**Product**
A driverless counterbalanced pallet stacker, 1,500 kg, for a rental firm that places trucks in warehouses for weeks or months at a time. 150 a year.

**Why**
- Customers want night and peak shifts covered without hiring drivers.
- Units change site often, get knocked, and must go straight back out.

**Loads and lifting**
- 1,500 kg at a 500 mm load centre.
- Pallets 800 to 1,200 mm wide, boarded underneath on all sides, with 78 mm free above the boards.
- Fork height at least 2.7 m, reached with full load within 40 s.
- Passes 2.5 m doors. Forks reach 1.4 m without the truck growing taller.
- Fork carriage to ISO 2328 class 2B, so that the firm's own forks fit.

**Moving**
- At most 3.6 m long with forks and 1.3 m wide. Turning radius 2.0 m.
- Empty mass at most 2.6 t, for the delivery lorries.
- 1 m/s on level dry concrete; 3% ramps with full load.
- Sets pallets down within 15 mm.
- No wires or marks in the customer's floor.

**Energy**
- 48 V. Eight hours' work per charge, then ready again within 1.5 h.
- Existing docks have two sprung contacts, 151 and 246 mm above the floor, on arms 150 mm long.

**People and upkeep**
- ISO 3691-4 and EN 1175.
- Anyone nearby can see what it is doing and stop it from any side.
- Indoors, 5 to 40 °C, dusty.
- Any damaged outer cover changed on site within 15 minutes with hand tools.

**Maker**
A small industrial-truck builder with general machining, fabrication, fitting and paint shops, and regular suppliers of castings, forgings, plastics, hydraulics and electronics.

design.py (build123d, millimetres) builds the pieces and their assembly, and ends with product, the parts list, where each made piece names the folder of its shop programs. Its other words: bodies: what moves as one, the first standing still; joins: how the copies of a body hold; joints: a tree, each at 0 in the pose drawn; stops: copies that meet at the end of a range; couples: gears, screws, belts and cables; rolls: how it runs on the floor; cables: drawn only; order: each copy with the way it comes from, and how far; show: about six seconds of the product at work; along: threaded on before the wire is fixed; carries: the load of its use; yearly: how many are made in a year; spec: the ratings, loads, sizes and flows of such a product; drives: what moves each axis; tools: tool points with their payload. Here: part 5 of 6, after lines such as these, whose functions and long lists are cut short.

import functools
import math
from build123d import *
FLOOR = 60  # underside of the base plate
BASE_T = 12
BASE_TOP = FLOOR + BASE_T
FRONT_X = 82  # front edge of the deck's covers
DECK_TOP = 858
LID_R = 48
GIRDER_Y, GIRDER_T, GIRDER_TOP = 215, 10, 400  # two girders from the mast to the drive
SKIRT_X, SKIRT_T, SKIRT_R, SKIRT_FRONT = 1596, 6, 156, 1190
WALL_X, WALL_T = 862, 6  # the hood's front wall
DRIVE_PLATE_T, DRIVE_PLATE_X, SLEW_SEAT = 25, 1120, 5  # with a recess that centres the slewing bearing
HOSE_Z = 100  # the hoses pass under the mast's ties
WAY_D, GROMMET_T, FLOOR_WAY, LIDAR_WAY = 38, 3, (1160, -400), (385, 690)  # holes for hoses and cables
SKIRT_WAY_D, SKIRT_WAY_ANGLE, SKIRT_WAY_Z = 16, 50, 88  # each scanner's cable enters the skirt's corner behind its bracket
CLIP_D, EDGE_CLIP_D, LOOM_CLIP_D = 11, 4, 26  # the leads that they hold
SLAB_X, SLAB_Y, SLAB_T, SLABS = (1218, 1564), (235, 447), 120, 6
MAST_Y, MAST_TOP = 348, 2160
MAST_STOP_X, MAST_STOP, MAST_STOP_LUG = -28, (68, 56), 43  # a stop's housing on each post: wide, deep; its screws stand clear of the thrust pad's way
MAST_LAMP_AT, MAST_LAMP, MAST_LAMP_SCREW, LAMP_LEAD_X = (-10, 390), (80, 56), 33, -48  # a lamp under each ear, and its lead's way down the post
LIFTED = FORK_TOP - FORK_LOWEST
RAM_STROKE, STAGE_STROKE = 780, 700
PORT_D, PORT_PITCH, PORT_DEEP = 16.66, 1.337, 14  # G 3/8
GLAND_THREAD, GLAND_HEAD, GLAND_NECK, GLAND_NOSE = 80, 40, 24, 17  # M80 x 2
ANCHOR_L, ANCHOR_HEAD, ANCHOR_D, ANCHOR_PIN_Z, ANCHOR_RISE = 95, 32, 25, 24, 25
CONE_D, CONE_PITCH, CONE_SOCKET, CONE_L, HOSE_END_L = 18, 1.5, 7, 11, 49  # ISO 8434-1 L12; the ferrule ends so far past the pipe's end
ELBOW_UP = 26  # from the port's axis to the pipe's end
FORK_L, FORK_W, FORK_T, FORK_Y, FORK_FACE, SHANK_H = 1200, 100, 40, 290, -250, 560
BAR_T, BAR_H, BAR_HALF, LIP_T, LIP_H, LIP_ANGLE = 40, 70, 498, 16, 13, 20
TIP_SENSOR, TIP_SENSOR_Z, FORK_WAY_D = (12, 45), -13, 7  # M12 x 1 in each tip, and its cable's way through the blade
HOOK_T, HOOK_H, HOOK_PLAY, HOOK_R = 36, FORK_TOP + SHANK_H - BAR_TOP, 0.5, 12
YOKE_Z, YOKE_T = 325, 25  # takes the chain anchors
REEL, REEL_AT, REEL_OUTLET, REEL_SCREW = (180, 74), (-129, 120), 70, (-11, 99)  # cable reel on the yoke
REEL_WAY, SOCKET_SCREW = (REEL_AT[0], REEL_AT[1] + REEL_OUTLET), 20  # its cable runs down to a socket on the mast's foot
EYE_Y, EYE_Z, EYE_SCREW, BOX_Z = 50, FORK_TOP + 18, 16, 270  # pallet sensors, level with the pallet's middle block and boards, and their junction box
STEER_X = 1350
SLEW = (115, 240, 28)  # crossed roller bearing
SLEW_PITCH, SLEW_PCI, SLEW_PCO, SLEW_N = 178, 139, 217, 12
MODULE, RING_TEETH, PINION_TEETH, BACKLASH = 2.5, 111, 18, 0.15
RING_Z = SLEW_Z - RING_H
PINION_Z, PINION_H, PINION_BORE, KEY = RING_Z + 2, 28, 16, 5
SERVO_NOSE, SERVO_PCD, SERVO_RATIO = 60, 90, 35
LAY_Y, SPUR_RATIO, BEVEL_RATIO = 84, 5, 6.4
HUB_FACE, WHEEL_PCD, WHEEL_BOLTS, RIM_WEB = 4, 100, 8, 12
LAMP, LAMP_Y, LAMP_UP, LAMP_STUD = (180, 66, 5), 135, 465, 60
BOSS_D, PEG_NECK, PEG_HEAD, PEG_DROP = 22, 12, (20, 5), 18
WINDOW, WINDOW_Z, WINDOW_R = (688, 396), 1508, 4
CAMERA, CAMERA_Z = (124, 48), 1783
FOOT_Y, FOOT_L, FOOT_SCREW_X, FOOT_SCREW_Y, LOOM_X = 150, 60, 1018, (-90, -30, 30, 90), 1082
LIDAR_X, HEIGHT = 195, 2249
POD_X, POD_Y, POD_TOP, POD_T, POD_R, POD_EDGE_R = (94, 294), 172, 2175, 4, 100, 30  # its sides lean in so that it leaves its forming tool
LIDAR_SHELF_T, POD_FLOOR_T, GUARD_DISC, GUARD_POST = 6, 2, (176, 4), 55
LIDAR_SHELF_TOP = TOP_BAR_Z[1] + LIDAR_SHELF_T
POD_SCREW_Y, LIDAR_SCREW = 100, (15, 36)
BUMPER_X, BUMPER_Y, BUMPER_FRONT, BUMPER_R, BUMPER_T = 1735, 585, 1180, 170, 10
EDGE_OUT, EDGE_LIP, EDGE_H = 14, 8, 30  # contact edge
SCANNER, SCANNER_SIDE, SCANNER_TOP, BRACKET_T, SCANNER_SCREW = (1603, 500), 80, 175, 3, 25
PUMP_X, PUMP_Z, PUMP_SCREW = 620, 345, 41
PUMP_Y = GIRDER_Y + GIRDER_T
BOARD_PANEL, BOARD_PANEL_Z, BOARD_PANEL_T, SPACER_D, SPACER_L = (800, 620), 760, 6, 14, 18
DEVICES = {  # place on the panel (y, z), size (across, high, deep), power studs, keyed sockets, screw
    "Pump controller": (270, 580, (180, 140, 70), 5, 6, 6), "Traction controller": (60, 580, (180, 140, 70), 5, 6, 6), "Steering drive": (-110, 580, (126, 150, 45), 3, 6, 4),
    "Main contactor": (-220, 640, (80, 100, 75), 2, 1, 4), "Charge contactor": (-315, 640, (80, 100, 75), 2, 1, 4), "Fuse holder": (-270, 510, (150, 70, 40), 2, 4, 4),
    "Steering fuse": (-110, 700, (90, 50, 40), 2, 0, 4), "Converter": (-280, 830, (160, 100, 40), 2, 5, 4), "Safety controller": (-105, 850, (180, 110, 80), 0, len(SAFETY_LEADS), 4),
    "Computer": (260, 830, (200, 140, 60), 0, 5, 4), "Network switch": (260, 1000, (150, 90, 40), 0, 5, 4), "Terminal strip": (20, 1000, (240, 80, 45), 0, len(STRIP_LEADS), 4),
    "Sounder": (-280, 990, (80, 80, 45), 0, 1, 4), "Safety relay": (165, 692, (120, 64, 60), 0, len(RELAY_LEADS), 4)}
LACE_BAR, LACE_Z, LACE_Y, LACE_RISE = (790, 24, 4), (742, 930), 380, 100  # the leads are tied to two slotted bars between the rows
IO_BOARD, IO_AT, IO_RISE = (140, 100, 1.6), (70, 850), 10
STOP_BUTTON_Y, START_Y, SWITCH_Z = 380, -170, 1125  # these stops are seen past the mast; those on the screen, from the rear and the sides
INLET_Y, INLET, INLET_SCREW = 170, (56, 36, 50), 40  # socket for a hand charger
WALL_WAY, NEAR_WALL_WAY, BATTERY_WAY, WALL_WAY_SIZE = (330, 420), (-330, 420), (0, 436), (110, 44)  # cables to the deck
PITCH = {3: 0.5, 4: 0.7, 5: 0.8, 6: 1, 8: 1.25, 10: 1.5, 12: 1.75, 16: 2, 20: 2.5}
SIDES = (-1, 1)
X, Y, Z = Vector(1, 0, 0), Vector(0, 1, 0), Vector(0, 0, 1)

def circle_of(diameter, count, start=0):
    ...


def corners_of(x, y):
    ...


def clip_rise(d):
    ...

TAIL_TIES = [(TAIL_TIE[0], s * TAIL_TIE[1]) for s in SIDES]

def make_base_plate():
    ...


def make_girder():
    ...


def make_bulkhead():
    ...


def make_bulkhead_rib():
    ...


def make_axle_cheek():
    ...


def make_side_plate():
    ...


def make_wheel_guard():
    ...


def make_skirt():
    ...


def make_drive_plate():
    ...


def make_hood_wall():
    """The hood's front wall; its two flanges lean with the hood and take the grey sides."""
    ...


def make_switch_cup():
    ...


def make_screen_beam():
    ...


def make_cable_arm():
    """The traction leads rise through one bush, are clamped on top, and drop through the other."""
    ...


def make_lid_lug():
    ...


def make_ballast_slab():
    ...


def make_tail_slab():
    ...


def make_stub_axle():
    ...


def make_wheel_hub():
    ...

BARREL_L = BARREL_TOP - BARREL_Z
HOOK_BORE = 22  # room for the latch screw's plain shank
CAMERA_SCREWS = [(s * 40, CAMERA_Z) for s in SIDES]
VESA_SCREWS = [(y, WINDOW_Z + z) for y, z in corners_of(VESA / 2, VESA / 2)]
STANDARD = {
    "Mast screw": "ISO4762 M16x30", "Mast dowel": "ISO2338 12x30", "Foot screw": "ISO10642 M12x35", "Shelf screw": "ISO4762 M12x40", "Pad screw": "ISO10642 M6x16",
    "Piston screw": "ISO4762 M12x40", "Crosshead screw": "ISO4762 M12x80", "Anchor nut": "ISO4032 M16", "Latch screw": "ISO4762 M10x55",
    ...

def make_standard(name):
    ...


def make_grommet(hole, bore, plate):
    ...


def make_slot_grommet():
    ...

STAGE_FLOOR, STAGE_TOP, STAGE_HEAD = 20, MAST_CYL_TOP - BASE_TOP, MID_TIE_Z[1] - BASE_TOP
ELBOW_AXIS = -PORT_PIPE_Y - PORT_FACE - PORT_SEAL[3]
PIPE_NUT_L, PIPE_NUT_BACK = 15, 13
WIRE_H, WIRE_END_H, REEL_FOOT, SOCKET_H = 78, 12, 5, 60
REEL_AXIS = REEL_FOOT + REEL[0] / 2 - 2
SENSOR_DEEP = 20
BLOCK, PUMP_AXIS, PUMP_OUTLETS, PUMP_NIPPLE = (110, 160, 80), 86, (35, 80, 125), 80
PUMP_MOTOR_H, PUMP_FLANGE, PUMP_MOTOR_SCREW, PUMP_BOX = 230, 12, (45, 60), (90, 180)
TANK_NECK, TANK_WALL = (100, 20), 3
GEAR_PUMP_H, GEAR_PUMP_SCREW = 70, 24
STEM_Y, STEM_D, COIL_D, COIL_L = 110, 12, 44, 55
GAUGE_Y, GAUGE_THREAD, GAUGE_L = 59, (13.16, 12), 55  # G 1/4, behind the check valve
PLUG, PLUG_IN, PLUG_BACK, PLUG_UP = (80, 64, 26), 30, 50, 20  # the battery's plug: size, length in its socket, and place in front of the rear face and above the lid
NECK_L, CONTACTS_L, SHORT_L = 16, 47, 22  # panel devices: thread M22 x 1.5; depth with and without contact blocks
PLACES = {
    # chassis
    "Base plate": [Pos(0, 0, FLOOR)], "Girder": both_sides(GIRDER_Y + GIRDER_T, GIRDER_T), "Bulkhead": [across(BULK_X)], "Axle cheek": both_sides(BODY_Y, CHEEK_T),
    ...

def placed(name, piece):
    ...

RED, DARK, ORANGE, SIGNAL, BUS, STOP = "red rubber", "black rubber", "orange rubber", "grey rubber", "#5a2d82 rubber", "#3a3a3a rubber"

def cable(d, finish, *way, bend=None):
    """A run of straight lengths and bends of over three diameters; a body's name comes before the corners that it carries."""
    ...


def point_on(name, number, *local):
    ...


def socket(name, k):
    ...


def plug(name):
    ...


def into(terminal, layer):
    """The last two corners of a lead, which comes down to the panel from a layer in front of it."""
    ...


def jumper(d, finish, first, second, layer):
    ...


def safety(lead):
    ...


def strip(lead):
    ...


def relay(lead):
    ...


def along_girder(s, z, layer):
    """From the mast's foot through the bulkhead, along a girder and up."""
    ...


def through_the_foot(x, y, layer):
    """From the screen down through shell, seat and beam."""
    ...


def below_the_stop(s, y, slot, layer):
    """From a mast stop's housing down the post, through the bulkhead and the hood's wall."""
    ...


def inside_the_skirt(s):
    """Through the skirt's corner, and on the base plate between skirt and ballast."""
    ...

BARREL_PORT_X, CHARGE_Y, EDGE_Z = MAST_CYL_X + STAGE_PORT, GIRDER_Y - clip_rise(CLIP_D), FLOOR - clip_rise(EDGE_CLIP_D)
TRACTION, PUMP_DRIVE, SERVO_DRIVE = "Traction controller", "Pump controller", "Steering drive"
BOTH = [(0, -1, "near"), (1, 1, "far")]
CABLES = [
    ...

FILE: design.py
    cable(8, DARK, (REEL_WAY[0], REEL_WAY[1] - 30, HOSE_Z), (REEL_WAY[0], 120, HOSE_Z), (REEL_WAY[0] + 25, 62, BASE_TOP + 5), (20, 62, BASE_TOP + 5), (55, 8, HOSE_Z),
          *along_girder(1, HOSE_Z, 1020), *into(strip("carriage"), 1020)),
    cable(8, DARK, (*REEL_WAY, BASE_TOP + SOCKET_H), "carriage", (*REEL_WAY, YOKE_Z - 5), (*REEL_WAY, YOKE_Z + YOKE_T)),
    cable(8, DARK, "carriage", point_on("Cable reel", 0, 30, -REEL[0] / 2, REEL_AXIS), point_on("Cable reel", 0, 30, -REEL_AT[1], REEL_AXIS), (REEL_AT[0] + 30, 0, BOX_Z), point_on("Sensor box", 0, 0, 0, 0)),
    cable(4, DARK, "carriage", point_on("Sensor box", 0, 0, 0, SENSOR_DEEP + 3), point_on("Sensor box", 0, 0, 0, SENSOR_DEEP + 18), point_on("Pallet camera", 0, 0, 17, SENSOR_DEEP / 2 + 4)),
    *[cable(4, DARK, "carriage", point_on("Sensor box", 0, s * EYE_Y, 17, SENSOR_DEEP / 2), point_on("Fork sensor", k, 0, -17, SENSOR_DEEP / 2)) for k, s, _ in BOTH],
    *[cable(4, STOP, "carriage", point_on("Sensor box", 0, s * 62, 0, SENSOR_DEEP / 2), point_on("Sensor box", 0, s * 150, 0, SENSOR_DEEP / 2), point_on("Fork", k, 54, TIP_SENSOR_Z, FORK_W / 2 + s * 70),
            point_on("Fork", k, 54, TIP_SENSOR_Z, FORK_W / 2), point_on("Tip sensor", k, 0, 0, -TIP_SENSOR[1])) for k, s, _ in BOTH],
    jumper(4, DARK, strip("pallet"), plug("pallet"), 1000), jumper(4, STOP, strip("fork tips"), safety("fork tips"), 1000),
    # screen
    cable(8, DARK, (LOOM_X, 0, WINDOW_Z - 80), *through_the_foot(0, 0, 1046), *into(socket("Computer", 4), 1046)),
    cable(5, DARK, (LOOM_X - 9, 0, WINDOW_Z - 80), *through_the_foot(-9, 0, 1000), *into(strip("display"), 1000)),
    cable(4, DARK, (LOOM_X, 20, CAMERA_Z - 18), (LOOM_X, 20, 1730), (LOOM_X, 100, 1620), (LOOM_X, 100, 1400), *through_the_foot(8, 3, 1040), *into(socket("Computer", 3), 1040)),
    # stop circuit
    *[cable(5, STOP, point_on("Screen stop", k, 0, 0, -CONTACTS_L), point_on("Screen stop", k, 0, 0, -CONTACTS_L - 30), *through_the_foot(0, s * 9, 1028), *into(safety(f"{side} screen stop"), 1028)) for k, s, side in BOTH],
    *[jumper(5, STOP, point_on("Stop button", k, 0, 0, -CONTACTS_L), safety(f"{side} wall stop"), 1010) for k, _, side in BOTH],
    jumper(4, DARK, point_on("Start button", 0, 0, 0, -SHORT_L), safety("start"), 1004),
    *[cable(5, STOP, *below_the_stop(s, 378, (373, 414), 1074), *into(safety(f"{side} mast stop"), 1074)) for _, s, side in BOTH],
    # mast lamps, by way of the stops' housings
    *[cable(4, DARK, *below_the_stop(s, 392, (364, 412), 1080), *into(plug(f"{side} lamp"), 1080)) for _, s, side in BOTH],
    *[cable(4, DARK, point_on("Mast lamp", k, -20, s * 24, REEL_FOOT), (MAST_LAMP_AT[0] - 20, s * (MAST_LAMP_AT[1] - 24), 2050), (LAMP_LEAD_X, s * (MAST_Y + clip_rise(EDGE_CLIP_D)), 1950),
            (LAMP_LEAD_X, s * (MAST_Y + clip_rise(EDGE_CLIP_D)), 1400), (LAMP_LEAD_X, s * 380, 1250), (LAMP_LEAD_X, s * 380, SWITCH_Z + MAST_STOP[0] / 2)) for k, s, _ in BOTH],
    *[cable(6, STOP, point_on("Scanner base", k, -SCANNER_SIDE / 2, 0, SKIRT_WAY_Z - FLOOR - BRACKET_T), *inside_the_skirt(s), *into(safety(f"{side} scanner"), 1004)) for k, s, side in BOTH],
    cable(4, STOP, (BUMPER_FRONT, EDGE_OUT / 2 - BUMPER_Y, EDGE_Z), (FLOOR_WAY[0], EDGE_OUT / 2 - BUMPER_Y, EDGE_Z), (*FLOOR_WAY, EDGE_Z), (*FLOOR_WAY, 120), (1010, -392, 260), (1010, -392, LACE_Z[0]), *into(safety("edge"), 1010)),
    cable(4, STOP, point_on("Pressure sensor", 0, 0, 0, GAUGE_L), point_on("Pressure sensor", 0, 0, 0, GAUGE_L + 25), (810, PUMP_Y + GAUGE_Y, WALL_WAY[1]), (1002, PUMP_Y + GAUGE_Y, WALL_WAY[1]), *into(safety("pressure"), 1002)),
    jumper(4, STOP, point_on("Charge inlet", 0, 0, 11, -INLET[2]), safety("charge inlet"), 1018), jumper(5, STOP, safety("coil relay"), relay("control"), 1014),
    jumper(4, STOP, safety("contactor"), socket("Main contactor", 0), 1000), jumper(4, STOP, safety("steering enable"), socket(SERVO_DRIVE, 0), 1012),
    jumper(4, STOP, safety("drive enable"), socket(TRACTION, 0), 1004), jumper(4, STOP, socket(TRACTION, 0), socket(PUMP_DRIVE, 2), 1000)]


# ================================================================ pieces
GREY, WHITE, BLACK = "#55585b paint", "#f1f1f1 plastic", "black plastic"
S235, S355, C45, DC01 = "mild steel S235", "structural steel S355", "steel C45", "steel DC01"


def thread(d, start, way, length, male=False, pitch=None):
    start = Vector(start)
    return {"male": male, "d": d, "pitch": pitch or PITCH[d], "from": list(start), "to": list(start + Vector(way) * length)}


MADE = {  # material, finish
    **dict.fromkeys(["Base plate", "Girder", "Bulkhead", "Bulkhead rib", "Switch cup", "Post boss", "Side plate", "Wheel guard", "Skirt", "Drive plate", "Hood wall", "Screen beam", "Lid lug", "Ballast slab", "Bumper plate", "Bumper tab", "End post", "Hub cap",
                     "Wheel hub", "Lidar shelf", "Tail slab", "Cable arm"], (S235, GREY)),
    **dict.fromkeys(["Axle cheek", "Stub axle", "Post", "Cable post", "Mast foot", "Back bar", "Middle bar", "Top bar", "Gusset", "Ear", "Rail", "Low tie", "Middle tie", "Top tie", "Low shelf", "Shelf web",
                     "Middle shelf", "Stop block", "Steering stop pin", "Roller stud", "Carriage stud", "Barrel", "Cylinder base", "Hook bar", "Roller plate", "Chain yoke", "Sensor plate"], (S355, GREY)),
    "Wheel spacer": (S235, "blackened steel"), "Sheave spacer": (S235, "blackened steel"), "Thrust pad": ("phosphor bronze", "bronze"), "Piston": ("ductile iron", "cast iron"), "Gland": ("ductile iron", GREY),
    "Piston rod": ("hardened shaft steel", "chrome"), "Crosshead": (C45, GREY), "Sheave": (C45, GREY), "Chain anchor": ("alloy steel 42CrMo4", "blackened steel"),
    "Ring gear": ("alloy steel 42CrMo4", "blackened steel"), "Pinion": ("case-hardening steel 16MnCr5", "blackened steel"), "Motor adapter": ("aluminium 6061-T6", "aluminium"),
    "Hood": ("ABS", WHITE), "Hood catch": ("ABS", WHITE), "Near wave panel": ("ABS", WHITE), "Far wave panel": ("ABS", WHITE), "Panel boss": ("ABS", WHITE), "Panel peg": ("ABS", WHITE), "Fascia": ("PC", "#262626 plastic"),
    "Near hood side": (DC01, GREY), "Far hood side": (DC01, GREY), "Deck lid": (DC01, "#f1f1f1 paint"), "Screen shell": ("ABS", "#707275 plastic"), "Screen boss": ("ABS", "#707275 plastic"),
    "Screen seat": ("aluminium 5052-H32", "#262626 paint"), "Lacing bar": ("aluminium 5052-H32", "aluminium"),
    "Screen back": ("aluminium 5052-H32", "#707275 paint"), "Lidar pod": ("ABS", WHITE), "Pod floor": (DC01, "#f1f1f1 paint"), "Lidar guard": ("aluminium 5052-H32", "#f1f1f1 paint"),
    "Scanner bracket": (DC01, "#f1f1f1 paint"), "Charging plate": ("brass C360", "brass"), "Insulator": ("phenolic laminate", BLACK), "Electrical panel": ("aluminium 5052-H32", "aluminium"), "IO board": ("FR4", "green"),
    "Track": (S355, GREY), "Top stud": (C45, "blackened steel"), "Top pad": ("phosphor bronze", "bronze"), "Hose guide": (S235, GREY), "Riser pipe": (S235, GREY), "Port pipe": (S235, GREY),
    "Stop bracket": (DC01, "zinc steel"), "Lid rib": (DC01, "#f1f1f1 paint")}

MAST_CYLINDER = "synchronous two-stage telescopic hydraulic cylinder, bore 52, stages 41 and 32, stroke 1400, with hose-burst valve, 200 bar"
FORK_ARM = "forged fork arm ISO 2328 2B, 100 x 40 x 1200, proved to ISO 2330, bored for a tip sensor"
GEARBOX = "upright spur and bevel drive gearbox 32:1, 1000 N m, wheel load 2000 kg"
TRACTION_MOTOR = "AC traction motor 48 V 2.2 kW 2930 rpm, with spring-applied brake 24 V 16 N m, hand release and two-channel safety encoder"
STEERING_MOTOR = "servo motor 48 V 400 W with two-channel absolute encoder and planetary gearbox 35:1"
SLEWING = "crossed roller slewing bearing 115 x 240 x 28, sealed, static 135 kN"
DRIVE_WHEEL, LIDAR_UNIT, SCANNER_UNIT = "polyurethane drive wheel 250 x 80, 2000 kg", "navigation lidar 360 deg, 24 V 10 W", "safety laser scanner 275 deg, 24 V 4 W"
PORT_SEAL_UNIT, ENCODER_UNIT = "bonded seal G 3/8, 17.28 x 23.8 x 2.03, nitrile, 400 bar", "two-channel draw-wire encoder 3.5 m, CANopen and safety outputs, 24 V"
# The rollers are sold in steps of 0.3 across, and are picked to run in their channel with 0.4 of play
DISPLAY_UNIT, ROLLERS = "open-frame touch display 32 inch, 24 V 45 W", ("sealed mast roller bearing 35 x 115.6 x 21", "sealed mast roller bearing 35 x 79.6 x 27", "sealed mast roller bearing 35 x 79.6 x 21")
BEARINGS = ("ball bearing 6018-2RS 90 x 140 x 24", "ball bearing 6207-2RS 35 x 72 x 17")
MAST_STOP_UNIT = "mushroom emergency stop in surface housing 68 x 68 x 56 with two lugs, latching, two NC contacts, 24 V 3 A, and two through terminals"
NECK = [thread(22, (0, 0, 0), -Z, NECK_L, True, 1.5)]
BOUGHT = {  # sold as, material, finish, grams, threads
    "Load tyre": ("polyurethane tread 250 x 70 x 190, 95 Shore A, 1800 kg", "polyurethane", "#d8b02c plastic", 1800),
    "Wheel bearing inner": (BEARINGS[0], "bearing steel", "steel", 550), "Wheel bearing outer": (BEARINGS[0], "bearing steel", "steel", 620),
    "Sheave bearing inner": (BEARINGS[1], "bearing steel", "steel", 130), "Sheave bearing outer": (BEARINGS[1], "bearing steel", "steel", 160),
    "Mast roller inner": (ROLLERS[0], "bearing steel", "steel", 300), "Mast roller": (ROLLERS[0], "bearing steel", "steel", 1150),
    "Fork roller inner": (ROLLERS[1], "bearing steel", "steel", 280), "Fork roller": (ROLLERS[1], "bearing steel", "steel", 520),
    "Top roller inner": (ROLLERS[2], "bearing steel", "steel", 210), "Top roller": (ROLLERS[2], "bearing steel", "steel", 400),
    "Mast barrel": (MAST_CYLINDER, "steel", GREY, 7600, [thread(12, (0, 0, 0), Z, 17)]), "Mast sleeve": (MAST_CYLINDER, "steel", "chrome", 2600),
    "Mast plunger": (MAST_CYLINDER, "steel", "chrome", 5100, [thread(12, (0, 0, STAGE_HEAD), -Z, 17)]),
    "Fork": (FORK_ARM, "alloy steel 42CrMo4", GREY, 54200, [thread(TIP_SENSOR[0], (-FORK_L, TIP_SENSOR_Z, FORK_W / 2), X, TIP_SENSOR[1] + 2, pitch=1)]),
    "Fork hook": (FORK_ARM, "alloy steel 42CrMo4", GREY, 1250, [thread(10, (LIP_T / 2, HOOK_H - HOOK_BORE, 0), -Y, HOOK_H - HOOK_BORE)]),
    "Tip sensor": ("photoelectric fork-tip sensor M12 x 1, 24 V, two outputs and a test input", "stainless steel", BLACK, 25, [thread(TIP_SENSOR[0], (0, 0, 0), -Z, TIP_SENSOR[1], True, 1)]),
    "Rod guide ring": ("guide strip 15 x 1.5, bronze-filled PTFE, for a 63 rod", "PTFE", "#6b5436 plastic", 14),
    "Piston guide ring": ("guide strip 15 x 1.5, bronze-filled PTFE, for a 75 bore", "PTFE", "#6b5436 plastic", 16),
    "Breather": ("sintered breather filter M5, 40 um", "brass", "bronze", 2, [thread(5, (0, 0, 0), -Z, 5, True)]),
    "Hose end": ("crimped hose end DN10 with male cone L12, M18 x 1.5, 250 bar", "steel", "zinc steel", 110, [thread(CONE_D, (0, 0, -CONE_SOCKET), Z, CONE_L, True, CONE_PITCH)]),
    "Pipe nut": ("union nut with cutting ring L12, M18 x 1.5, 315 bar", "steel", "zinc steel", 26, [thread(CONE_D, (0, 0, PIPE_NUT_L - PIPE_NUT_BACK), -Z, CONE_L - 0.5, False, CONE_PITCH)]),
    "Pipe clamp": ("half of a pipe clamp DIN 3015-1, size 1, for 12 mm", "PP", "green plastic", 7),
    "Port seal ring": (PORT_SEAL_UNIT, "steel", "zinc steel", 2.3), "Port seal lip": (PORT_SEAL_UNIT, "rubber NBR", "black rubber", 0.2),
    "Pad shim": ("laminated shim 6.6 x 44 x 1, in layers of 0.1", "steel", "steel", 12), "Top shim": ("laminated shim 25.2 x 44 x 1, in layers of 0.1", "steel", "steel", 8),
    "Anchor pin": ("clevis pin ISO2341 B 6 x 30, 1.6 mm cross hole, hardened, for leaf chain BL534", "alloy steel 42CrMo4", "blackened steel", 8),
    "Split pin": ("opened split pin ISO1234 1.6 x 12, in 6 mm pin, zinc-plated steel", "mild steel", "zinc steel", 0.2),
    "Piston O-ring": ("ORING 35x2.5", "rubber NBR", "black rubber", 1), "Piston seal": ("hydraulic piston seal 75 x 60 x 10, u-cup, 250 bar", "rubber NBR", "black rubber", 16),
    "Wiper": ("rod wiper ISO 6195 A, 63 x 71 x 5 / 8", "rubber NBR", "black rubber", 6), "Circlip": ("shaft circlip DIN 471 35 x 1.5", "spring steel", "blackened steel", 4),
    "Port elbow": ("adjustable hydraulic elbow G 3/8 to L12, with hose-burst valve", "steel", "zinc steel", 170,
                   [thread(PORT_D, (0, 0, 0), -Z, PORT_DEEP, True, PORT_PITCH), thread(CONE_D, (0, ELBOW_UP + CONE_SOCKET, ELBOW_AXIS), -Y, CONE_L, True, CONE_PITCH)]),
    "Chain link": ("last inner link of leaf chain BL534, laced 3 x 4, 49 kN", "steel", "blackened steel", 32),
    "Height encoder": (ENCODER_UNIT, "aluminium", "aluminium", 800), "Cable reel": ("spring cable reel 180 with slip ring, 3.5 m of 8 mm hybrid cable, 12 cores", "PA6", BLACK, 2600),
    "Reel socket": ("angled flange socket with screw-locked plug and cord grip, 12 poles", "zinc", "zinc steel", 110), "Sensor box": ("sensor junction box 24 V, five M12 sockets", "PBT", BLACK, 110),
    "Wire end": ("screw-in end M6 for a 1 mm wire rope", "stainless steel", "stainless steel", 10, [thread(6, (0, 0, 0), -Z, 9, True)]),
    "Loom bush": ("push-in cable grommet 38 x 32, 6 mm panel", "rubber EPDM", "black rubber", 6), "Grommet": ("push-in cable grommet 38 x 32, 12 mm panel", "rubber EPDM", "black rubber", 9),
    "Slot grommet": ("oblong push-in cable grommet 110 x 44, 6 mm panel", "rubber EPDM", "black rubber", 13), "Cable lug": ("bare ring terminal 35 mm2, M8", "copper, tinned", "tin", 11),
    "Skirt grommet": ("push-in cable grommet 16 x 11, 6 mm panel", "rubber EPDM", "black rubber", 2),
    **{name: (f"rubber-lined steel cable clamp for {d} mm, M5", "steel", "black rubber", grams) for name, d, grams in (("Cable clip", CLIP_D, 7), ("Edge clip", EDGE_CLIP_D, 4), ("Loom clip", LOOM_CLIP_D, 14))},
    "Fork sensor": ("photoelectric pallet sensor 24 V", "ABS", BLACK, 60), "Pallet camera": ("pallet depth camera 24 V 5 W", "aluminium", BLACK, 250),
    "Slewing outer ring": (SLEWING, "bearing steel", "ground steel", 3970, [thread(8, (x, y, SLEW[2]), -Z, SLEW[2]) for x, y in circle_of(SLEW_PCO, SLEW_N, 15)]),
    "Slewing inner ring": (SLEWING, "bearing steel", "ground steel", 2830),
    "Gearbox housing": (GEARBOX, "cast iron", "black paint", 21000, [thread(8, (x, y, RING_Z), -Z, 23) for x, y in circle_of(SLEW_PCI, SLEW_N)]),
    "Gearbox input": (GEARBOX, "steel", "steel", 500), "Gearbox layshaft": (GEARBOX, "steel", "steel", 2800),
    "Gearbox output": (GEARBOX, "steel", "steel", 4800, [thread(10, (x, y, HUB_FACE), Z, 16) for x, y in circle_of(WHEEL_PCD, WHEEL_BOLTS)]),
    "Gearbox bearing": (GEARBOX, "bearing steel", "ground steel", 280), "Gearbox seal": (GEARBOX, "rubber NBR", "black rubber", 20),
    "Gear dowel": ("diamond locating pin DIN6321 C 8 x 10, shank 6 x 9, hardened and ground", "steel", "ground steel", 4),

    "Drive rim": (DRIVE_WHEEL, "cast iron", "grey paint", 4800), "Drive tyre": (DRIVE_WHEEL, "polyurethane", "#d8b02c plastic", 2000),
    "Traction stator": (TRACTION_MOTOR, "aluminium", "aluminium", 19000), "Traction rotor": (TRACTION_MOTOR, "steel", "steel", 8500), "Brake body": (TRACTION_MOTOR, "steel", "zinc steel", 2350),
    "Brake disc": (TRACTION_MOTOR, "steel", "blackened steel", 260), "Motor encoder": (TRACTION_MOTOR, "aluminium", BLACK, 150),
    "Steering gearhead": (STEERING_MOTOR, "steel", "aluminium", 1900), "Steering output": (STEERING_MOTOR, "steel", "steel", 850, [thread(6, (0, 0, PINION_Z - GIRDER_TOP + 0.5), Z, 15)]),
    "Steering stator": (STEERING_MOTOR, "aluminium", "black paint", 1100), "Steering rotor": (STEERING_MOTOR, "steel", "steel", 400),
    "Pinion key": ("parallel key DIN6885 A 5 x 5 x 25", "steel", "steel", 5), "Pinion washer": ("large washer ISO7094 M6", "steel", "zinc steel", 5),
    "Zero switch": ("inductive proximity switch 24 V, 4 mm", "PBT", "#e07818 plastic", 60),
    "Valve block": ("power unit manifold with check valve, relief valve set to 105 bar and proportional lowering valve", "aluminium", "aluminium", 3900,
                    [*[thread(10, (s * PUMP_SCREW, 0, 0), Y, 20) for s in SIDES], *[thread(8, (x, PUMP_AXIS + y, BLOCK[2] / 2), -Z, 22) for x, y in corners_of(*PUMP_MOTOR_SCREW)],
                     *[thread(8, (s * GEAR_PUMP_SCREW, PUMP_AXIS, -BLOCK[2] / 2 - TANK_NECK[1]), Z, 22) for s in SIDES], thread(STEM_D, (BLOCK[0] / 2 + COIL_L - 3, STEM_Y, 0), X, 16, True),
                     thread(GAUGE_THREAD[0], (BLOCK[0] / 2, GAUGE_Y, 0), -X, GAUGE_THREAD[1] + 2, pitch=PORT_PITCH)]),
    "Pressure sensor": ("two-channel pressure sensor G 1/4 with captive seal, 160 bar, 24 V", "stainless steel", "stainless steel", 120, [thread(GAUGE_THREAD[0], (0, 0, 0), -Z, GAUGE_THREAD[1], True, PORT_PITCH)]),
    "Pump motor": ("AC pump motor 48 V 2.2 kW, 11 N m at 1900 rpm, to 4500 rpm, with encoder", "steel", "black paint", 12500), "Gear pump": ("gear pump 4.8 cm3, 200 bar, to 4500 rpm, with suction strainer", "aluminium", "aluminium", 1300),
    "Oil tank": ("power unit tank 11 L, with 9.5 L of VG 32 oil", "HDPE", "#e8e4d0 plastic", 9300), "Tank band": ("worm-drive band clip 90 to 110 x 12", "stainless steel", "stainless steel", 40),
    "Valve coil": ("proportional solenoid coil 24 V 18 W", "steel", BLACK, 400),
    "Battery": ("lithium iron phosphate battery 48 V 160 Ah, with management board, protection, thermistors, socket and two lifting eyes", "steel", "#27466e paint", 85000),
    "Battery plug": ("keyed battery plug 250 A with pilot contacts and grip", "PA6", "grey plastic", 280), "Charge inlet": ("keyed charging socket 48 V 160 A with two pilot contacts and cap, finger-safe", "PA6", BLACK, 220),
    "Panel spacer": ("aluminium spacer 6.6 x 14 x 18", "aluminium", "aluminium", 6), "Hood sleeve": ("aluminium spacer 6.6 x 10 x 6", "aluminium", "aluminium", 1),
    "Hood washer": ("large washer ISO7093 M6", "steel", "blackened steel", 3),
    "Lacing post": ("hexagon standoff M6 x 100, male-female", "steel", "zinc steel", 65, [thread(6, (0, 0, 0), -Z, BOARD_PANEL_T, True), thread(6, (0, 0, LACE_RISE), -Z, 14)]),
    "Board standoff": ("hexagon standoff M3 x 10, male-female", "brass", "brass", 2, [thread(3, (0, 0, 0), -Z, 5, True), thread(3, (0, 0, IO_RISE), -Z, 7)]),
    "Pump controller": ("AC motor controller 48 V 200 A with key-switch precharge and safe torque off, CANopen", "aluminium", BLACK, 1800), "Traction controller": ("AC motor controller 48 V 200 A with key-switch precharge and safe torque off, CANopen", "aluminium", BLACK, 1800),
    "Steering drive": ("servo drive 48 V 30 A with key-switch precharge and safe torque off, CANopen", "aluminium", "blue paint", 600), "Main contactor": ("DC contactor 48 V 400 A with mirror contact, coil 24 V", "PBT", "grey plastic", 900),
    "Charge contactor": ("DC contactor 48 V 200 A, coil 24 V", "PBT", "grey plastic", 700), "Fuse holder": ("fuse block with main fuse 250 A and control fuses of 15 A and 3 x 5 A", "PBT", BLACK, 250),
    "Steering fuse": ("fuse block with fuse 30 A, 58 V", "PBT", BLACK, 90), "Converter": ("DC converter 48 V to 24 V 360 W", "aluminium", "aluminium", 900), "Safety controller": ("two-channel safety controller 24 V 6 W with encoder, analogue and Ethernet modules", "PC", "yellow plastic", 600),
    "Safety relay": ("two-channel safety relay 24 V 3 W, force-guided, two paths of 6 A and a feedback path", "PC", "yellow plastic", 220),
    "Computer": ("fanless navigation computer 24 V 40 W", "aluminium", "black paint", 1900), "Network switch": ("Ethernet switch with Wi-Fi radio and aerial, 24 V 8 W", "steel", "grey paint", 500),
    "Sounder": ("voice sounder 24 V 5 W", "ABS", BLACK, 200), "Terminal strip": ("terminal strip with three fused outlets 24 V 4 A and Ethernet couplers", "PA6", "grey plastic", 450),
    "Stop button": ("mushroom emergency stop 22 mm, latching, two NC contacts, 24 V 3 A", "PA6", "red plastic", 56, NECK), "Start button": ("push button 22 mm, 1 NO", "PA6", BLACK, 30, NECK),
    "Screen stop": ("flat mushroom emergency stop 22 mm, head 30, latching, two NC contacts, 24 V 3 A", "PA6", "#4a1212 plastic", 45, NECK),
    "Lamp socket": ("keyed panel socket with plug, 4 poles, 24 V 5 A", "PA6", BLACK, 35, NECK),
    "Beacon": ("LED warning dome 80 mm, 24 V 3 W", "PC", "#6e1c1c plastic", 120, NECK), "Panel nut": ("panel nut M22 x 1.5", "PA6", BLACK, 4, [thread(22, (0, 0, 0), Z, 6, False, 1.5)]),
    "Isolator": ("battery isolator switch 48 V 250 A", "PBT", "red plastic", 300, [thread(22, (0, 0, 0), Z, NECK_L, True, 1.5)]),
    "Contact edge": ("pressure-sensitive safety edge 30 mm with grooved foot for bonding, 8k2", "rubber EPDM", "black rubber", 1200),
    "Scanner base": (SCANNER_UNIT, "aluminium", "#f1f1f1 paint", 400, [thread(5, (0, s * SCANNER_SCREW, 0), Z, 15) for s in SIDES]), "Scanner head": (SCANNER_UNIT, "PC", "#3a1818 plastic", 270),
    "Fan": ("axial fan 120 x 120 x 25, 24 V 3 W, 135 m3/h", "PBT", BLACK, 150),
    "Mast stop box": (MAST_STOP_UNIT, "PA6", "yellow plastic", 130), "Mast stop": (MAST_STOP_UNIT, "PA6", "red plastic", 56),
    "Mast lamp": ("LED signal dome 50 mm on a foot 80 x 56, 24 V 4 W", "PC", "#ffffff plastic", 120),
    "Lamp": ("LED signal lamp 180 x 66, 24 V 4 W", "PC", "#ffffff plastic", 90, [thread(5, (s * LAMP_STUD, 0, 0), -Z, 12, True) for s in SIDES]),
    "Display": (DISPLAY_UNIT, "steel", "black paint", 7000, [thread(4, (y, z - WINDOW_Z, 0), Z, 10) for y, z in VESA_SCREWS]), "Display glass": (DISPLAY_UNIT, "glass", "#0d1c36 plastic", 1300),
    "Camera": ("stereo camera, USB 5 V 2 W", "aluminium", "#151515 plastic", 200, [thread(4, (y, 0, 0), Z, 10) for y, _ in CAMERA_SCREWS]),
    "Lidar base": (LIDAR_UNIT, "aluminium", "aluminium", 450, [thread(5, (LIDAR_SCREW[0], s * LIDAR_SCREW[1], 0), Z, 13) for s in SIDES]), "Lidar head": (LIDAR_UNIT, "PC", "#5c1c1c plastic", 350),
    "Pod standoff": ("hexagon standoff M6 x 30, male-female", "steel", "zinc steel", 20, [thread(6, (0, 0, 0), -Z, LIDAR_SHELF_T, True), thread(6, (0, 0, POD_TOP - POD_T - LIDAR_SHELF_TOP), -Z, 12)]),
    "Guard post": ("hexagon standoff 70 long, M6 male, M4 female", "stainless steel", "stainless steel", 45, [thread(6, (0, 0, 0), -Z, 13, True), thread(4, (0, 0, HEIGHT - GUARD_DISC[1] - POD_TOP), -Z, 11)])}

PIECES = {name: {"folder": name.lower().replace(" ", "_"), "material": material, "finish": finish} for name, (material, finish) in MADE.items()}
PIECES |= {name: dict(zip(("bought", "material", "finish", "grams", "threads"), row)) for name, row in BOUGHT.items()}
PIECES |= {name: {"bought": size} for name, size in STANDARD.items()}
PIECES["Barrel"]["threads"] = [thread(GLAND_THREAD, (0, 0, BARREL_L), -Z, GLAND_NECK - 2, False, 2)]
PIECES["Gland"]["threads"] = [thread(GLAND_THREAD, (0, 0, -4), -Z, GLAND_NECK - 4, True, 2)]
PIECES["Drive plate"]["threads"] = [thread(20, (x - STEER_X, y, DRIVE_PLATE_T), -Z, DRIVE_PLATE_T) for x, y in TAIL_TIES]
PIECES["Top screw"] = {"bought": "countersunk socket screw M16 x 30, class 10.9", "material": "steel", "finish": GREY, "grams": 70, "threads": [thread(16, (0, 0, -10), -Z, 20, True)]}
PIECES["Chain anchor"]["threads"] = [thread(16, (0, 0, -4), -Z, ANCHOR_L - 4, True)]
for thin in ("Circlip", "Split pin", "Rod guide ring", "Piston guide ring"):
    PIECES[thin]["flexible"] = True
for brass in ("Pole stud", "Pole nut"):
    PIECES[brass] |= {"material": "brass", "finish": "brass"}
PIECES["Lid screw"]["finish"] = "#f1f1f1 paint"
for dark in ("Cap screw", "Tab screw", "End screw", "Latch screw", "Clip screw", "Screen screw", "Display screw", "Screen foot screw", "Hood screw", "Inlet screw", "Bracket screw"):
    PIECES[dark]["finish"] = "blackened steel"


# ================================================================ bodies, joints and joins
def every(*names):
    return [f"{name}-{k + 1}" for name in names for k in range(len(PLACES[name]))]


def some(name, *numbers):
    return [f"{name}-{k}" for k in numbers]


def place_of(copy):
    name, _, number = copy.rpartition("-")
    return PLACES[name][int(number) - 1]


def axis_of(copy):
    return [round(v, 6) + 0.0 for v in Plane(place_of(copy)).z_dir]


def hinge(name, on, copy, axis=None, **more):
    return {"name": name, "type": "hinge", "on": on, "moves": name, "at": list(place_of(copy).position), "axis": axis or axis_of(copy), **more}


def slide(name, on, moves, copy, low, high):
    return {"name": name, "type": "slide", "on": on, "moves": moves, "at": list(place_of(copy).position), "axis": [0, 0, 1], "range": [low, high]}


NEAR_FAR = (("near", 1), ("far", 2))
ANCHOR_SET = ("Chain anchor", "Chain link", "Anchor pin", "Split pin")
PAD_SET = ("Pad shim", "Thrust pad", "Pad screw")
BODIES = {
    "frame": [],
    "steering": every("Slewing inner ring", "Ring gear", "Gear dowel", "Motor adapter", "Drive screw", "Gearbox housing", "Gearbox bearing", "Gearbox seal", "Traction stator", "Brake body", "Motor encoder",
                      "Motor screw", "Steering stop screw"),
    "drive wheel": every("Gearbox output", "Drive rim", "Drive tyre", "Wheel bolt"), "layshaft": every("Gearbox layshaft"), "traction rotor": every("Gearbox input", "Traction rotor", "Brake disc"),
    "pinion": every("Steering output", "Pinion", "Pinion key", "Pinion washer", "Pinion screw"), "steering rotor": every("Steering rotor"),
    **{f"{side} wheel": [f"Wheel hub-{k}", f"Load tyre-{k}", *some("Wheel bearing outer", 2 * k - 1, 2 * k)] for side, k in NEAR_FAR},
    **{f"{side} sleeve": [f"Mast sleeve-{k}"] for side, k in NEAR_FAR},
    "inner mast": every("Rail", "Track", "Low tie", "Middle tie", "Top tie", "Low shelf", "Shelf web", "Middle shelf", "Shelf screw", "Mast plunger", "Mast roller inner", "Cylinder base", "Barrel", "Gland",
                        "Wiper", "Rod guide ring", "Breather", "Port seal ring", "Port seal lip", "Port elbow", "Port pipe", "Stop block", "Roller stud")
    + some("Pipe nut", 3, 4) + some("Pipe clamp", 4, 8) + ["Hose end-3", "Clamp screw-4"] + [c for name in PAD_SET for c in some(name, 1, 2)] + [c for name in ANCHOR_SET for c in some(name, 1, 2)] + some("Anchor nut", 1, 2, 5, 6, 9, 10),
    **{copy.lower(): [copy] for copy in every("Mast roller", "Top roller", "Fork roller")},
    "ram": every("Piston rod", "Piston", "Piston screw", "Piston seal", "Piston guide ring", "Piston O-ring", "Crosshead", "Crosshead screw", "Circlip", "Sheave bearing inner", "Sheave spacer"),
    **{f"{side} sheave": [f"Sheave-{k}", *some("Sheave bearing outer", 2 * k - 1, 2 * k)] for side, k in NEAR_FAR},
    "carriage": every("Hook bar", "Roller plate", "Chain yoke", "Fork", "Fork hook", "Latch screw", "End post", "End screw", "Fork sensor", "Pallet camera", "Sensor screw", "Wire end", "Fork roller inner",
                      "Carriage stud", "Tip sensor", "Sensor plate", "Sensor box", "Cable reel") + some("Reel screw", 5, 6)
    + [c for name in PAD_SET for c in some(name, 3, 4, 5, 6)] + [c for name in ANCHOR_SET for c in some(name, 3, 4)] + some("Anchor nut", 3, 4, 7, 8, 11, 12)}

JOINTS = [
    hinge("steering", "frame", "Slewing inner ring-1", range=[-90, 90]), hinge("drive wheel", "steering", "Drive rim-1"),
    slide("mast", "frame", "inner mast", "Mast plunger-1", 0, 2 * STAGE_STROKE), slide("lift", "inner mast", "carriage", "Carriage stud-1", -LIFTED, 2 * RAM_STROKE - LIFTED),
    slide("ram", "inner mast", "ram", "Piston rod-1", -LIFTED / 2, RAM_STROKE - LIFTED / 2),
    *[slide(f"{side} sleeve", "frame", f"{side} sleeve", f"Mast sleeve-{k}", 0, STAGE_STROKE) for side, k in NEAR_FAR],
    *[hinge(f"{side} wheel", "frame", f"Wheel hub-{k}", [0, 1, 0]) for side, k in NEAR_FAR], *[hinge(f"{side} sheave", "ram", f"Sheave-{k}", [0, 1, 0]) for side, k in NEAR_FAR],
    *[hinge(copy.lower(), on, copy) for on, name in (("inner mast", "Mast roller"), ("frame", "Top roller"), ("carriage", "Fork roller")) for copy in every(name)],
    hinge("layshaft", "steering", "Gearbox layshaft-1"), hinge("traction rotor", "steering", "Traction rotor-1"), hinge("pinion", "frame", "Pinion-1"), hinge("steering rotor", "frame", "Steering rotor-1")]

COUPLES = [
    {"follows": "pinion", "drive": "steering", "ratio": -RING_TEETH / PINION_TEETH, "between": ["Pinion-1", "Ring gear-1"]},
    {"follows": "steering rotor", "drive": "pinion", "ratio": SERVO_RATIO, "between": ["Steering rotor-1", "Steering output-1"], "unit": True},
    {"follows": "layshaft", "drive": "drive wheel", "ratio": -BEVEL_RATIO, "between": ["Gearbox layshaft-1", "Gearbox output-1"], "unit": True},
    {"follows": "traction rotor", "drive": "layshaft", "ratio": -SPUR_RATIO, "between": ["Gearbox input-1", "Gearbox layshaft-1"], "unit": True},
    {"follows": "ram", "drive": "lift", "ratio": 0.5, "cable": True},
    # oil, not teeth, keeps each sleeve at half its plunger's travel
    *[{"follows": f"{side} sleeve", "drive": "mast", "ratio": 0.5, "between": [f"Mast sleeve-{k}", f"Mast plunger-{k}"]} for side, k in NEAR_FAR]]


def joined(kind, firsts, seconds):
    """Each of the firsts with its share of the seconds."""
    return [[firsts[k * len(firsts) // len(seconds)], second, kind] for k, second in enumerate(seconds)]


# Screws in metal are of class 12.9, countersunk and button heads 10.9, and go in with thread-locker; the chain anchors have lock nuts, fans and lamps nylon-insert nuts.
JOINS = [
    # chassis, MAG fillet welds
    *joined("weld", ["Bulkhead rib-1"], every("Bulkhead", "Axle cheek")), *joined("weld", ["Hood wall-1"], every("Switch cup")), *joined("weld", ["Drive plate-1"], every("Steering stop pin")),
    *joined("weld", ["Base plate-1"], every("Girder", "Bulkhead", "Axle cheek", "Side plate", "Skirt", "Hood wall")), *joined("weld", ["Bulkhead-1"], every("Girder", "Axle cheek")),
    *joined("weld", ["Drive plate-1"], every("Girder")), *joined("weld", ["Skirt-1"], every("Girder", "Side plate")), *joined("weld", ["Hood wall-1"], every("Girder", "Screen beam")), ["Screen beam-1", "Cable arm-1", "weld"],
    *joined("weld", every("Axle cheek"), every("Side plate")), *joined("weld", every("Axle cheek"), every("Wheel guard")), *joined("weld", every("Axle cheek"), every("Stub axle")),
    *joined("weld", every("Side plate"), every("Lid lug")), *joined("weld", ["Bumper plate-1"], every("Bumper tab")),
    # mast frames, cylinder and carriage, MAG fillet and plug welds
    *[[post, bar, "weld"] for post in every("Post", "Cable post") for bar in every("Mast foot", "Back bar", "Middle bar")], *joined("weld", every("Post", "Cable post"), every("Gusset")),
    *joined("weld", every("Post", "Cable post"), every("Ear")), *joined("weld", every("Post", "Cable post"), every("Post boss")), *joined("weld", ["Top bar-1"], every("Gusset")),
    *[[rail, tie, "weld"] for rail in every("Rail") for tie in every("Low tie", "Middle tie", "Middle shelf", "Top tie")], ["Low tie-1", "Low shelf-1", "weld"], ["Middle tie-1", "Middle shelf-1", "weld"],
    *[[web, plate, "weld"] for web in every("Shelf web") for plate in every("Low tie", "Low shelf", "Middle tie", "Middle shelf")], *joined("weld", ["Top tie-1"], every("Stop block")),
    ["Mast foot-1", "Hose guide-1", "weld"],
    *joined("weld", every("Rail"), every("Track")),  # both tracks at once, in a ground bevel outside and a fillet of 3 inside; the rail is then straightened
    *joined("weld", every("Rail"), every("Roller stud")), *joined("weld", every("Roller plate"), every("Carriage stud")), ["Barrel-1", "Cylinder base-1", "weld"],
    *[[plate, bar, "weld"] for plate in every("Roller plate") for bar in every("Hook bar", "Chain yoke")], *joined("weld", ["Hook bar-1"], every("Chain yoke", "Sensor plate")),
    *joined("glue", every("Wheel hub"), every("Load tyre")),  # a wheel maker casts the tread on the primed hub
    # bearing seats, dowels, studs and grommets
    *joined("press", every("Wheel hub"), every("Wheel bearing outer")), *joined("press", every("Sheave"), every("Sheave bearing outer")),
    *joined("press", ["Back bar-2"], every("Mast dowel")), *joined("press", every("Top stud"), every("Top pad")),
    *joined("crimp", every("Riser pipe", "Port pipe"), every("Pipe nut")),  # the cutting rings bite into the pipes
    *joined("clamp", ["Riser pipe-1"], some("Pipe clamp", 5, 6, 7)), ["Port pipe-1", "Pipe clamp-8", "clamp"],
    ["Traction rotor-1", "Gearbox input-1", "press"],  # a sliding fit, whose key carries the torque
    ["Ring gear-1", "Gear dowel-1", "press"], ["Oil tank-1", "Tank band-1", "clamp"],
    ["Valve block-1", "Oil tank-1", "press"],  # the neck is pushed over the spigot's O-ring, and the band draws it tight
    *joined("press", every("Near hood side", "Far hood side"), every("Fan stud")),
    *joined("snap", ["Crosshead-1"], every("Circlip")), ["Bumper plate-1", "Contact edge-1", "glue"], ["Screen beam-1", "Loom bush-1", "press"], *joined("press", ["Cable arm-1"], some("Loom bush", 2, 3)),
    ["Base plate-1", "Grommet-1", "press"], *joined("press", ["Bulkhead-1"], some("Grommet", 2, 3, 4, 5, 6, 7)), *joined("press", ["Hood wall-1"], every("Slot grommet")), *joined("press", ["Skirt-1"], every("Skirt grommet")),
    ["Battery-1", "Battery plug-1", "press"],  # its sprung contacts hold it
    # covers
    *joined("weld", ["Deck lid-1"], every("Lid rib")),  # spot welds along both flanges, dressed before the powder coat
    *joined("glue", ["Hood-1"], every("Fascia", "Hood catch")), *joined("glue", every("Near wave panel", "Far wave panel"), every("Panel boss")),
    *joined("glue", every("Near wave panel", "Far wave panel"), every("Panel peg")), *joined("glue", ["Screen shell-1"], every("Screen boss"))]


# ================================================================ order of assembly
def put(copies, way=None, travel=300, **more):
    copies = [copies] if isinstance(copies, str) else copies
    return [{"put": copies, **({"from": list(way), "travel": travel} if way else {}), **more}]


def fit(copies, travel=100, sign=1):
    """Each copy along its own axis; those that come the same way share a step."""
    ways = {}
    for copy in every(copies) if isinstance(copies, str) else copies:
        ways.setdefault(tuple(sign * v + 0.0 for v in axis_of(copy)), []).append(copy)
    return [step for way, same in ways.items() for step in put(same, way, travel)]


def group(name, *steps):
    return [{"group": name, "steps": [step for more in steps for step in more]}]


def chain_of(*steps):
    return [step for more in steps for step in more]


def from_sides(name, travel=200):
    half = len(PLACES[name]) // 2
    return put(every(name)[:half], -Y, travel) + put(every(name)[half:], Y, travel)


def rollers(kind, first):
    count = len(PLACES[kind])
    return chain_of(*[put([f"{kind} inner-{k + 1}", f"{kind}-{k + 1}"], axis_of(f"{kind}-{k + 1}"), 40) for k in range(count)],
                    *[fit(some(name, *range(first, first + count)), 30) for name in PAD_SET])


def top_roller(side, k):
    return chain_of(group(f"{side} top roller", put(f"Top stud-{k}"), put([f"Top roller inner-{k}", f"Top roller-{k}"], axis_of(f"Top roller-{k}"), 40), fit([f"Top shim-{k}"], 20), fit([f"Top pad-{k}"], 20)),
                    put(f"@{side} top roller", Z, 120), fit([f"Top screw-{k}"], 40))


def anchors(first):
    pair = (first, first + 1)
    return chain_of(*[group(f"anchor {k}", put(f"Chain anchor-{k}"), put(f"Chain link-{k}", Z, 40), fit([f"Anchor pin-{k}"], 35), fit([f"Split pin-{k}"], 20), put(f"Anchor nut-{k}", -Z, 90))
                      + put(f"@anchor {k}", Z, 100) for k in pair],
                    put(some("Anchor nut", *[k + 4 for k in pair]), path=[[0, 0, -46], [-60, 0, 0]]), put(some("Anchor nut", *[k + 8 for k in pair]), path=[[0, 0, -31], [-60, 0, 0]]))


def bearing(kind, k):
    return [f"{kind} bearing inner-{k}", f"{kind} bearing outer-{k}"]


ORDER = chain_of(
    # weld the chassis
    put("Base plate-1"), put("Bulkhead-1", Z), from_sides("Axle cheek"), fit("Stub axle"), from_sides("Wheel guard"), put(every("Girder"), Z, 800), put("Bulkhead rib-1", X, 100),
    put("Skirt-1", X, 450), put("Drive plate-1", Z), fit("Steering stop pin", 40),
    put("Hood wall-1", Z, 400), put("Screen beam-1", X), put("Cable arm-1", X), fit("Switch cup", 40), from_sides("Side plate"), put(every("Lid lug"), Z),
    fit(every("Grommet", "Slot grommet", "Skirt grommet", "Loom bush"), 20, -1), fit(["Edge clip-1", "Loom clip-1"], 20), fit(some("Clip screw", 8, 9), 20),
    *[put(some(name, k, k + 1), path=[[0, -200 * s, 0], [0, 0, -300]]) for name in ("Cable clip", "Clip screw") for s, k in zip(SIDES, (4, 6))],
    # load wheels
    *[group(f"{side} wheel", put(f"Wheel hub-{k}"), fit([f"Load tyre-{k}"]), put(bearing("Wheel", 2 * k - 1), -s * Y, 50), fit([f"Wheel spacer-{k}"], 60), put(bearing("Wheel", 2 * k), s * Y, 50))
      + put(f"@{side} wheel", s * Y, 100) for s, (side, k) in zip(SIDES, NEAR_FAR)], fit("Hub cap", 30), fit("Cap screw", 40),
    # charging plates, drive and steering
    group("charger", put("Insulator-1"), fit("Charging plate", 30), fit(some("Insulator washer", 1, 2, 3, 4), 10), fit(some("Insulator screw", 1, 2, 3, 4), 40),
          fit("Pole stud", 45), fit(some("Pole nut", 1, 2), 25), fit("Cable lug", 20), fit(some("Pole nut", 3, 4), 15)),
    put("@charger", path=[[-60, 0, 0], [-150, 0, 0]]), *[put(some(name, 5, 6, 7, 8), path=[[-220, 0, 0], [0, 0, -400]]) for name in ("Insulator washer", "Insulator screw")],
    put(every("Slewing outer ring", "Slewing inner ring"), -Z, 350), fit("Slewing screw", 60),
    group("drive", put(every("Gearbox housing", "Gearbox input", "Gearbox layshaft", "Gearbox output", "Gearbox bearing", "Gearbox seal")), put(every("Drive rim", "Drive tyre"), -Y, 160), fit("Wheel bolt", 60),
          group("ring gear", put("Ring gear-1"), fit("Gear dowel", 20, -1)), put("@ring gear", Z, 50)), put("@drive", -Z, 360),
    put("Motor adapter-1", Z, 80), fit("Drive screw", 140), put(every("Traction stator", "Traction rotor", "Brake body", "Brake disc", "Motor encoder"), Z, 150), fit("Motor screw", 40),
    fit("Steering stop screw", 30), put("Zero switch-1", Z, 40), fit("Switch screw", 50),
    group("servo", put(every("Steering gearhead", "Steering output", "Steering stator", "Steering rotor")), put("Pinion key-1", X, 10), put("Pinion-1", -Z, 40), fit("Pinion washer", 10), fit("Pinion screw", 30)),
    put("@servo", Z, 120), *[put(some("Servo screw", k, k + 1), path=[[0, 0, 40], [0, 600 * s, 0]]) for s, k in zip(SIDES, (3, 1))],
    # bumper
    group("bumper", put("Bumper plate-1"), put(every("Bumper tab"), Z, 50), put("Contact edge-1", X, 600), put(every("Scanner bracket"), Z, 30),
          *[put([f"Scanner base-{k}", f"Scanner head-{k}"], (1, s, 0), 120) for s, k in zip(SIDES, (1, 2))], fit("Scanner screw", 40)),
    put("@bumper", -Z, 200), fit("Bumper screw", 30), fit("Tab screw", 30),
    # power unit and controls
    group("power unit", put("Valve block-1"), fit("Pump motor", 30), fit("Pump motor screw", 40), fit("Gear pump", 30, -1), fit("Gear pump screw", 100),
          group("tank", put("Oil tank-1"), fit("Tank band", 30)), put("@tank", -Z, 220), fit("Valve coil", 80), fit("Coil nut", 20), fit("Pressure sensor", 20)),
    put("@power unit", Z, 800), fit("Pump screw", 40), fit("Isolator", 60, -1), fit(every("Stop button", "Start button", "Lamp socket", "Charge inlet"), 60), fit(some("Panel nut", 1, 2, 3, 4, 5), 50),
    fit("Inlet screw", 20),
    group("panel", put("Electrical panel-1"), fit(every(*DEVICES), 50), fit("Controller screw", 90), fit("Device screw", 90), fit("Board standoff", 20), fit("IO board", 20), fit("Board screw", 20),
          fit("Lacing post", 20), fit("Lacing bar", 20), fit("Lacing screw", 20)),
    fit("Panel spacer", 30), put("@panel", path=[[40, 0, 0], [0, 900, 0]]), fit("Panel screw", 50),
    # ballast
    *[put(some("Ballast slab", 2 * k + 1, 2 * k + 2), Z, 1250) for k in range(SLABS)], *[put(copy, Z, 900) for copy in every("Tail slab")],
    fit(every("Tie rod", "Tail rod"), 800), fit("Tie washer", 50), fit("Tie nut", 50),
    # the mast is built lying flat, then raised and bolted on
    group("mast",
          put("Mast foot-1"), put(every("Post", "Cable post"), Z, 50), put(every("Back bar", "Middle bar"), X, 50), put(every("Gusset"), X, 50), put("Top bar-1", X, 50), from_sides("Ear", 100), fit("Post boss", 30), put("Hose guide-1", Z, 50), fit("Mast dowel", 40),
          fit(some("Pipe clamp", 1, 2, 3), 20, -1), group("riser", put("Riser pipe-1"), fit(some("Pipe nut", 1, 2), 20), fit(some("Hose end", 1, 2), 20)), put("@riser", path=[[8, 0, 0], [0, -100, 0], [-250, 0, 0]]),
          fit(some("Pipe clamp", 5, 6, 7), 20), fit(some("Clamp screw", 1, 2, 3), 150),
          *[put([f"Mast barrel-{k}", f"Mast sleeve-{k}", f"Mast plunger-{k}"], path=[[0, 0, 10], [0, 40 * s, 0], [-200, 0, 0]]) for s, k in zip(SIDES, (1, 2))], fit("Foot screw", 50), put(every("Height encoder", "Reel socket"), Z, 30), fit(some("Reel screw", 1, 2, 3, 4), 30),
          group("inner mast",
                put("Low tie-1"), put(every("Rail"), -X, 50), from_sides("Track", 50), put(every("Middle tie", "Top tie"), X, 50), put("Low shelf-1", -X, 50), put("Middle shelf-1", Z, 50), put(every("Shelf web"), -X, 150),
                put(every("Stop block"), -X, 30),
                fit("Roller stud", 30), rollers("Mast roller", 1), anchors(1),
                group("cylinder", put("Barrel-1"), put("Cylinder base-1", -Z, 30),
                      group("piston", put("Piston-1"), put("Piston seal-1", -Z, 30), put("Piston guide ring-1", in_place="wound"), put("Piston O-ring-1", Z, 10), put("Piston rod-1", Z, 30), fit("Piston screw", 50)), put("@piston", Z, 860),
                      group("gland", put("Gland-1"), put(every("Rod guide ring"), in_place="wound"), put("Wiper-1", Z, 20)), put("@gland", Z, 200), fit("Breather", 10)),
                put("@cylinder", Z, 750), fit(["Shelf screw-3"], 50), fit(every("Port seal ring", "Port seal lip"), 30), put(["Port elbow-1", "Pipe clamp-4"], path=[[0, -40, 0], [-150, 0, 0]]),
                group("port pipe", put("Port pipe-1"), fit(some("Pipe nut", 3, 4), 20), fit(["Hose end-3"], 20)), put("@port pipe", path=[[0, 0, 10], [0, -20, 0], [-150, 0, 0]]),
                put("Pipe clamp-8", path=[[0, -8, 0], [-150, 0, 0]]), put("Clamp screw-4", path=[[0, -80, 0], [-150, 0, 0]]),
                group("crosshead", put("Crosshead-1"),
                      *[group(f"{side} sheave", put(f"Sheave-{k}"), put(bearing("Sheave", 2 * k - 1), -s * Y, 40), fit([f"Sheave spacer-{k}"], 40), put(bearing("Sheave", 2 * k), s * Y, 40)) + put(f"@{side} sheave", s * Y, 70)
                        for s, (side, k) in zip(SIDES, NEAR_FAR)], fit("Circlip", 20)),
                put("@crosshead", Z, 50), fit("Crosshead screw", 100),
                group("carriage", put("Hook bar-1"), put("Chain yoke-1", X, 50), put("Sensor plate-1", -Z, 30), from_sides("Roller plate", 50), put("Hook bar-2", -X, 50), fit("Carriage stud", 30), rollers("Fork roller", 3),
                      anchors(3), fit("Wire end", 20), put("Cable reel-1", Z, 60), fit(some("Reel screw", 5, 6), 30), fit(every("Fork sensor", "Pallet camera", "Sensor box"), 30), fit("Sensor screw", 40)),
                put("@carriage", -Z, 750)),
          put("@inner mast", Z, 2150), *[top_roller(side, k) for side, k in NEAR_FAR], fit(some("Shelf screw", 1, 2), 50), fit(some("Cable clip", 1, 2, 3), 20), fit(some("Clip screw", 1, 2, 3), 20),
          fit(some("Edge clip", 2, 3, 4, 5), 20), fit(some("Clip screw", 10, 11, 12, 13), 20),
          *[put([f"Mast stop box-{k}", f"Mast stop-{k}"], s * Y, 60) for s, k in zip(SIDES, (1, 2))], fit("Mast lamp", 60), fit(some("Post screw", 1, 2, 3, 4), 30),
          *[put(some("Post screw", k, k + 1), path=[[0, 0, -30], [0, 200 * s, 0]]) for s, k in zip(SIDES, (5, 7))],
          group("lidar", put("Lidar shelf-1"), put(every("Lidar base", "Lidar head"), Z, 30), fit("Lidar screw", 30), fit("Pod standoff", 20)), put("@lidar", Z, 50), fit("Lidar shelf screw", 30),
          put("Lidar pod-1", Z, 250), fit("Guard post", 30), put("Lidar guard-1", Z, 20), fit("Guard screw", 20),
          group("beacon", put("Pod floor-1"), fit("Beacon", 50), fit(["Panel nut-8"], 50)), put("@beacon", -Z, 80), fit("Pod screw", 20)),
    put("@mast", -X, 400), put(every("Mast screw"), path=[[120, 0, 0], [0, 0, 800]]),
    *[group(f"{side} fork", put([f"Fork-{k}", *some("Fork hook", 2 * k - 1, 2 * k)]), fit([f"Tip sensor-{k}"], 60)) + put(f"@{side} fork", s * Y, 300) for s, (side, k) in zip(SIDES, NEAR_FAR)],
    fit("Latch screw", 60), fit("End post", 30), fit("End screw", 40),
    # covers, battery and screen
    *[group(f"{side} side", put(f"{side.title()} hood side-1"), fit(some("Fan stud", *range(4 * k - 3, 4 * k + 1)), 50, -1), fit([f"Fan-{k}"], 50), fit(some("Fan nut", *range(4 * k - 3, 4 * k + 1)), 20))
      + put(f"@{side} side", s * Y, 300) for s, (side, k) in zip(SIDES, NEAR_FAR)], fit("Side screw", 20),
    *[group(f"{side} wave", put(f"{side.title()} wave panel-1"), fit(some("Panel boss", 2 * k - 1, 2 * k) + some("Panel peg", *range(4 * k - 3, 4 * k + 1)), 30, -1))
      + put(f"@{side} wave", path=[[0, 0, PEG_DROP], [0, 100 * s, 0]]) for s, (side, k) in zip(SIDES, NEAR_FAR)], fit("Boss screw", 60),
    put("Battery-1", Z, 1250), fit("Battery screw", 30), put("Battery plug-1", path=[[PLUG_IN + 2, 0, 0], [0, 0, 500]]),
    group("lid", put("Deck lid-1"), put(every("Lid rib"), -Z, 40)),
    put("@lid", turn={"at": [FRONT_X + 3, 0, DECK_TOP - LID_R - 12], "axis": [0, -1, 0], "angle": 25}, path=[[30, 0, 0], [0, 0, 100], [0, -1000, 0]]), fit("Lid screw", 20),
    group("screen", put("Screen shell-1"), fit("Screen boss", 90, -1), put(every("Display", "Display glass"), -X, 90), put("Camera-1", -X, 90), put(every("Stop bracket"), -X, 60), fit("Screen stop", 60),
          fit(some("Panel nut", 6, 7), 50), put("Screen back-1", -X, 30), fit(every("Display screw", "Bracket screw"), 20), fit("Screen screw", 30)),
    put("Screen seat-1", Z, 20), put("@screen", Z, 100), fit("Screen foot screw", 30),
    # all is plugged in and tried before the hood slides on from the rear
    group("hood", put("Hood-1"), put("Fascia-1", (1, 0, 1), 100), put(every("Hood catch"), -X, 30), fit("Lamp", 30), fit("Lamp nut", 20)),
    put("@hood", X, 900), fit("Hood sleeve", 20), fit("Hood washer", 10), fit("Hood screw", 20))


if __name__ == "__main__":
    assembly = Compound(children=[
        *placed("Base plate", make_base_plate()),  # Base plate
        *placed("Girder", make_girder()),  # Girder
        *placed("Bulkhead", make_bulkhead()),  # Bulkhead
        *placed("Axle cheek", make_axle_cheek()),  # Axle cheek
        *placed("Side plate", make_side_plate()),  # Side plate
        *placed("Wheel guard", make_wheel_guard()),  # Wheel guard
        *placed("Skirt", make_skirt()),  # Skirt
        *placed("Drive plate", make_drive_plate()),  # Drive plate
        *placed("Hood wall", make_hood_wall()),  # Hood wall
        *placed("Screen beam", make_screen_beam()),  # Screen beam
        *placed("Cable arm", make_cable_arm()),  # Cable arm
        *placed("Bulkhead rib", make_bulkhead_rib()),  # Bulkhead rib
        *placed("Switch cup", make_switch_cup()),  # Switch cup
        *placed("Loom bush", make_grommet(WAY_D, WAY_D - 2 * GROMMET_T, WALL_T)),  # Loom bush
        *placed("Slot grommet", make_slot_grommet()),  # Slot grommet
        *placed("Grommet", make_grommet(WAY_D, WAY_D - 2 * GROMMET_T, BASE_T)),  # Grommet
        *placed("Skirt grommet", make_grommet(SKIRT_WAY_D, 11, SKIRT_T)),  # Skirt grommet
        *placed("Lid lug", make_lid_lug()),  # Lid lug
        *placed("Ballast slab", make_ballast_slab()),  # Ballast slab
        *placed("Tail slab", make_tail_slab()),  # Tail slab
        *placed("Tie rod", make_standard("Tie rod")),  # Tie rod
        *placed("Tail rod", make_standard("Tail rod")),  # Tail rod
        *placed("Tie washer", make_standard("Tie washer")),  # Tie washer
        *placed("Tie nut", make_standard("Tie nut")),  # Tie nut
        *placed("Stub axle", make_stub_axle()),  # Stub axle
        *placed("Wheel hub", make_wheel_hub()),  # Wheel hub
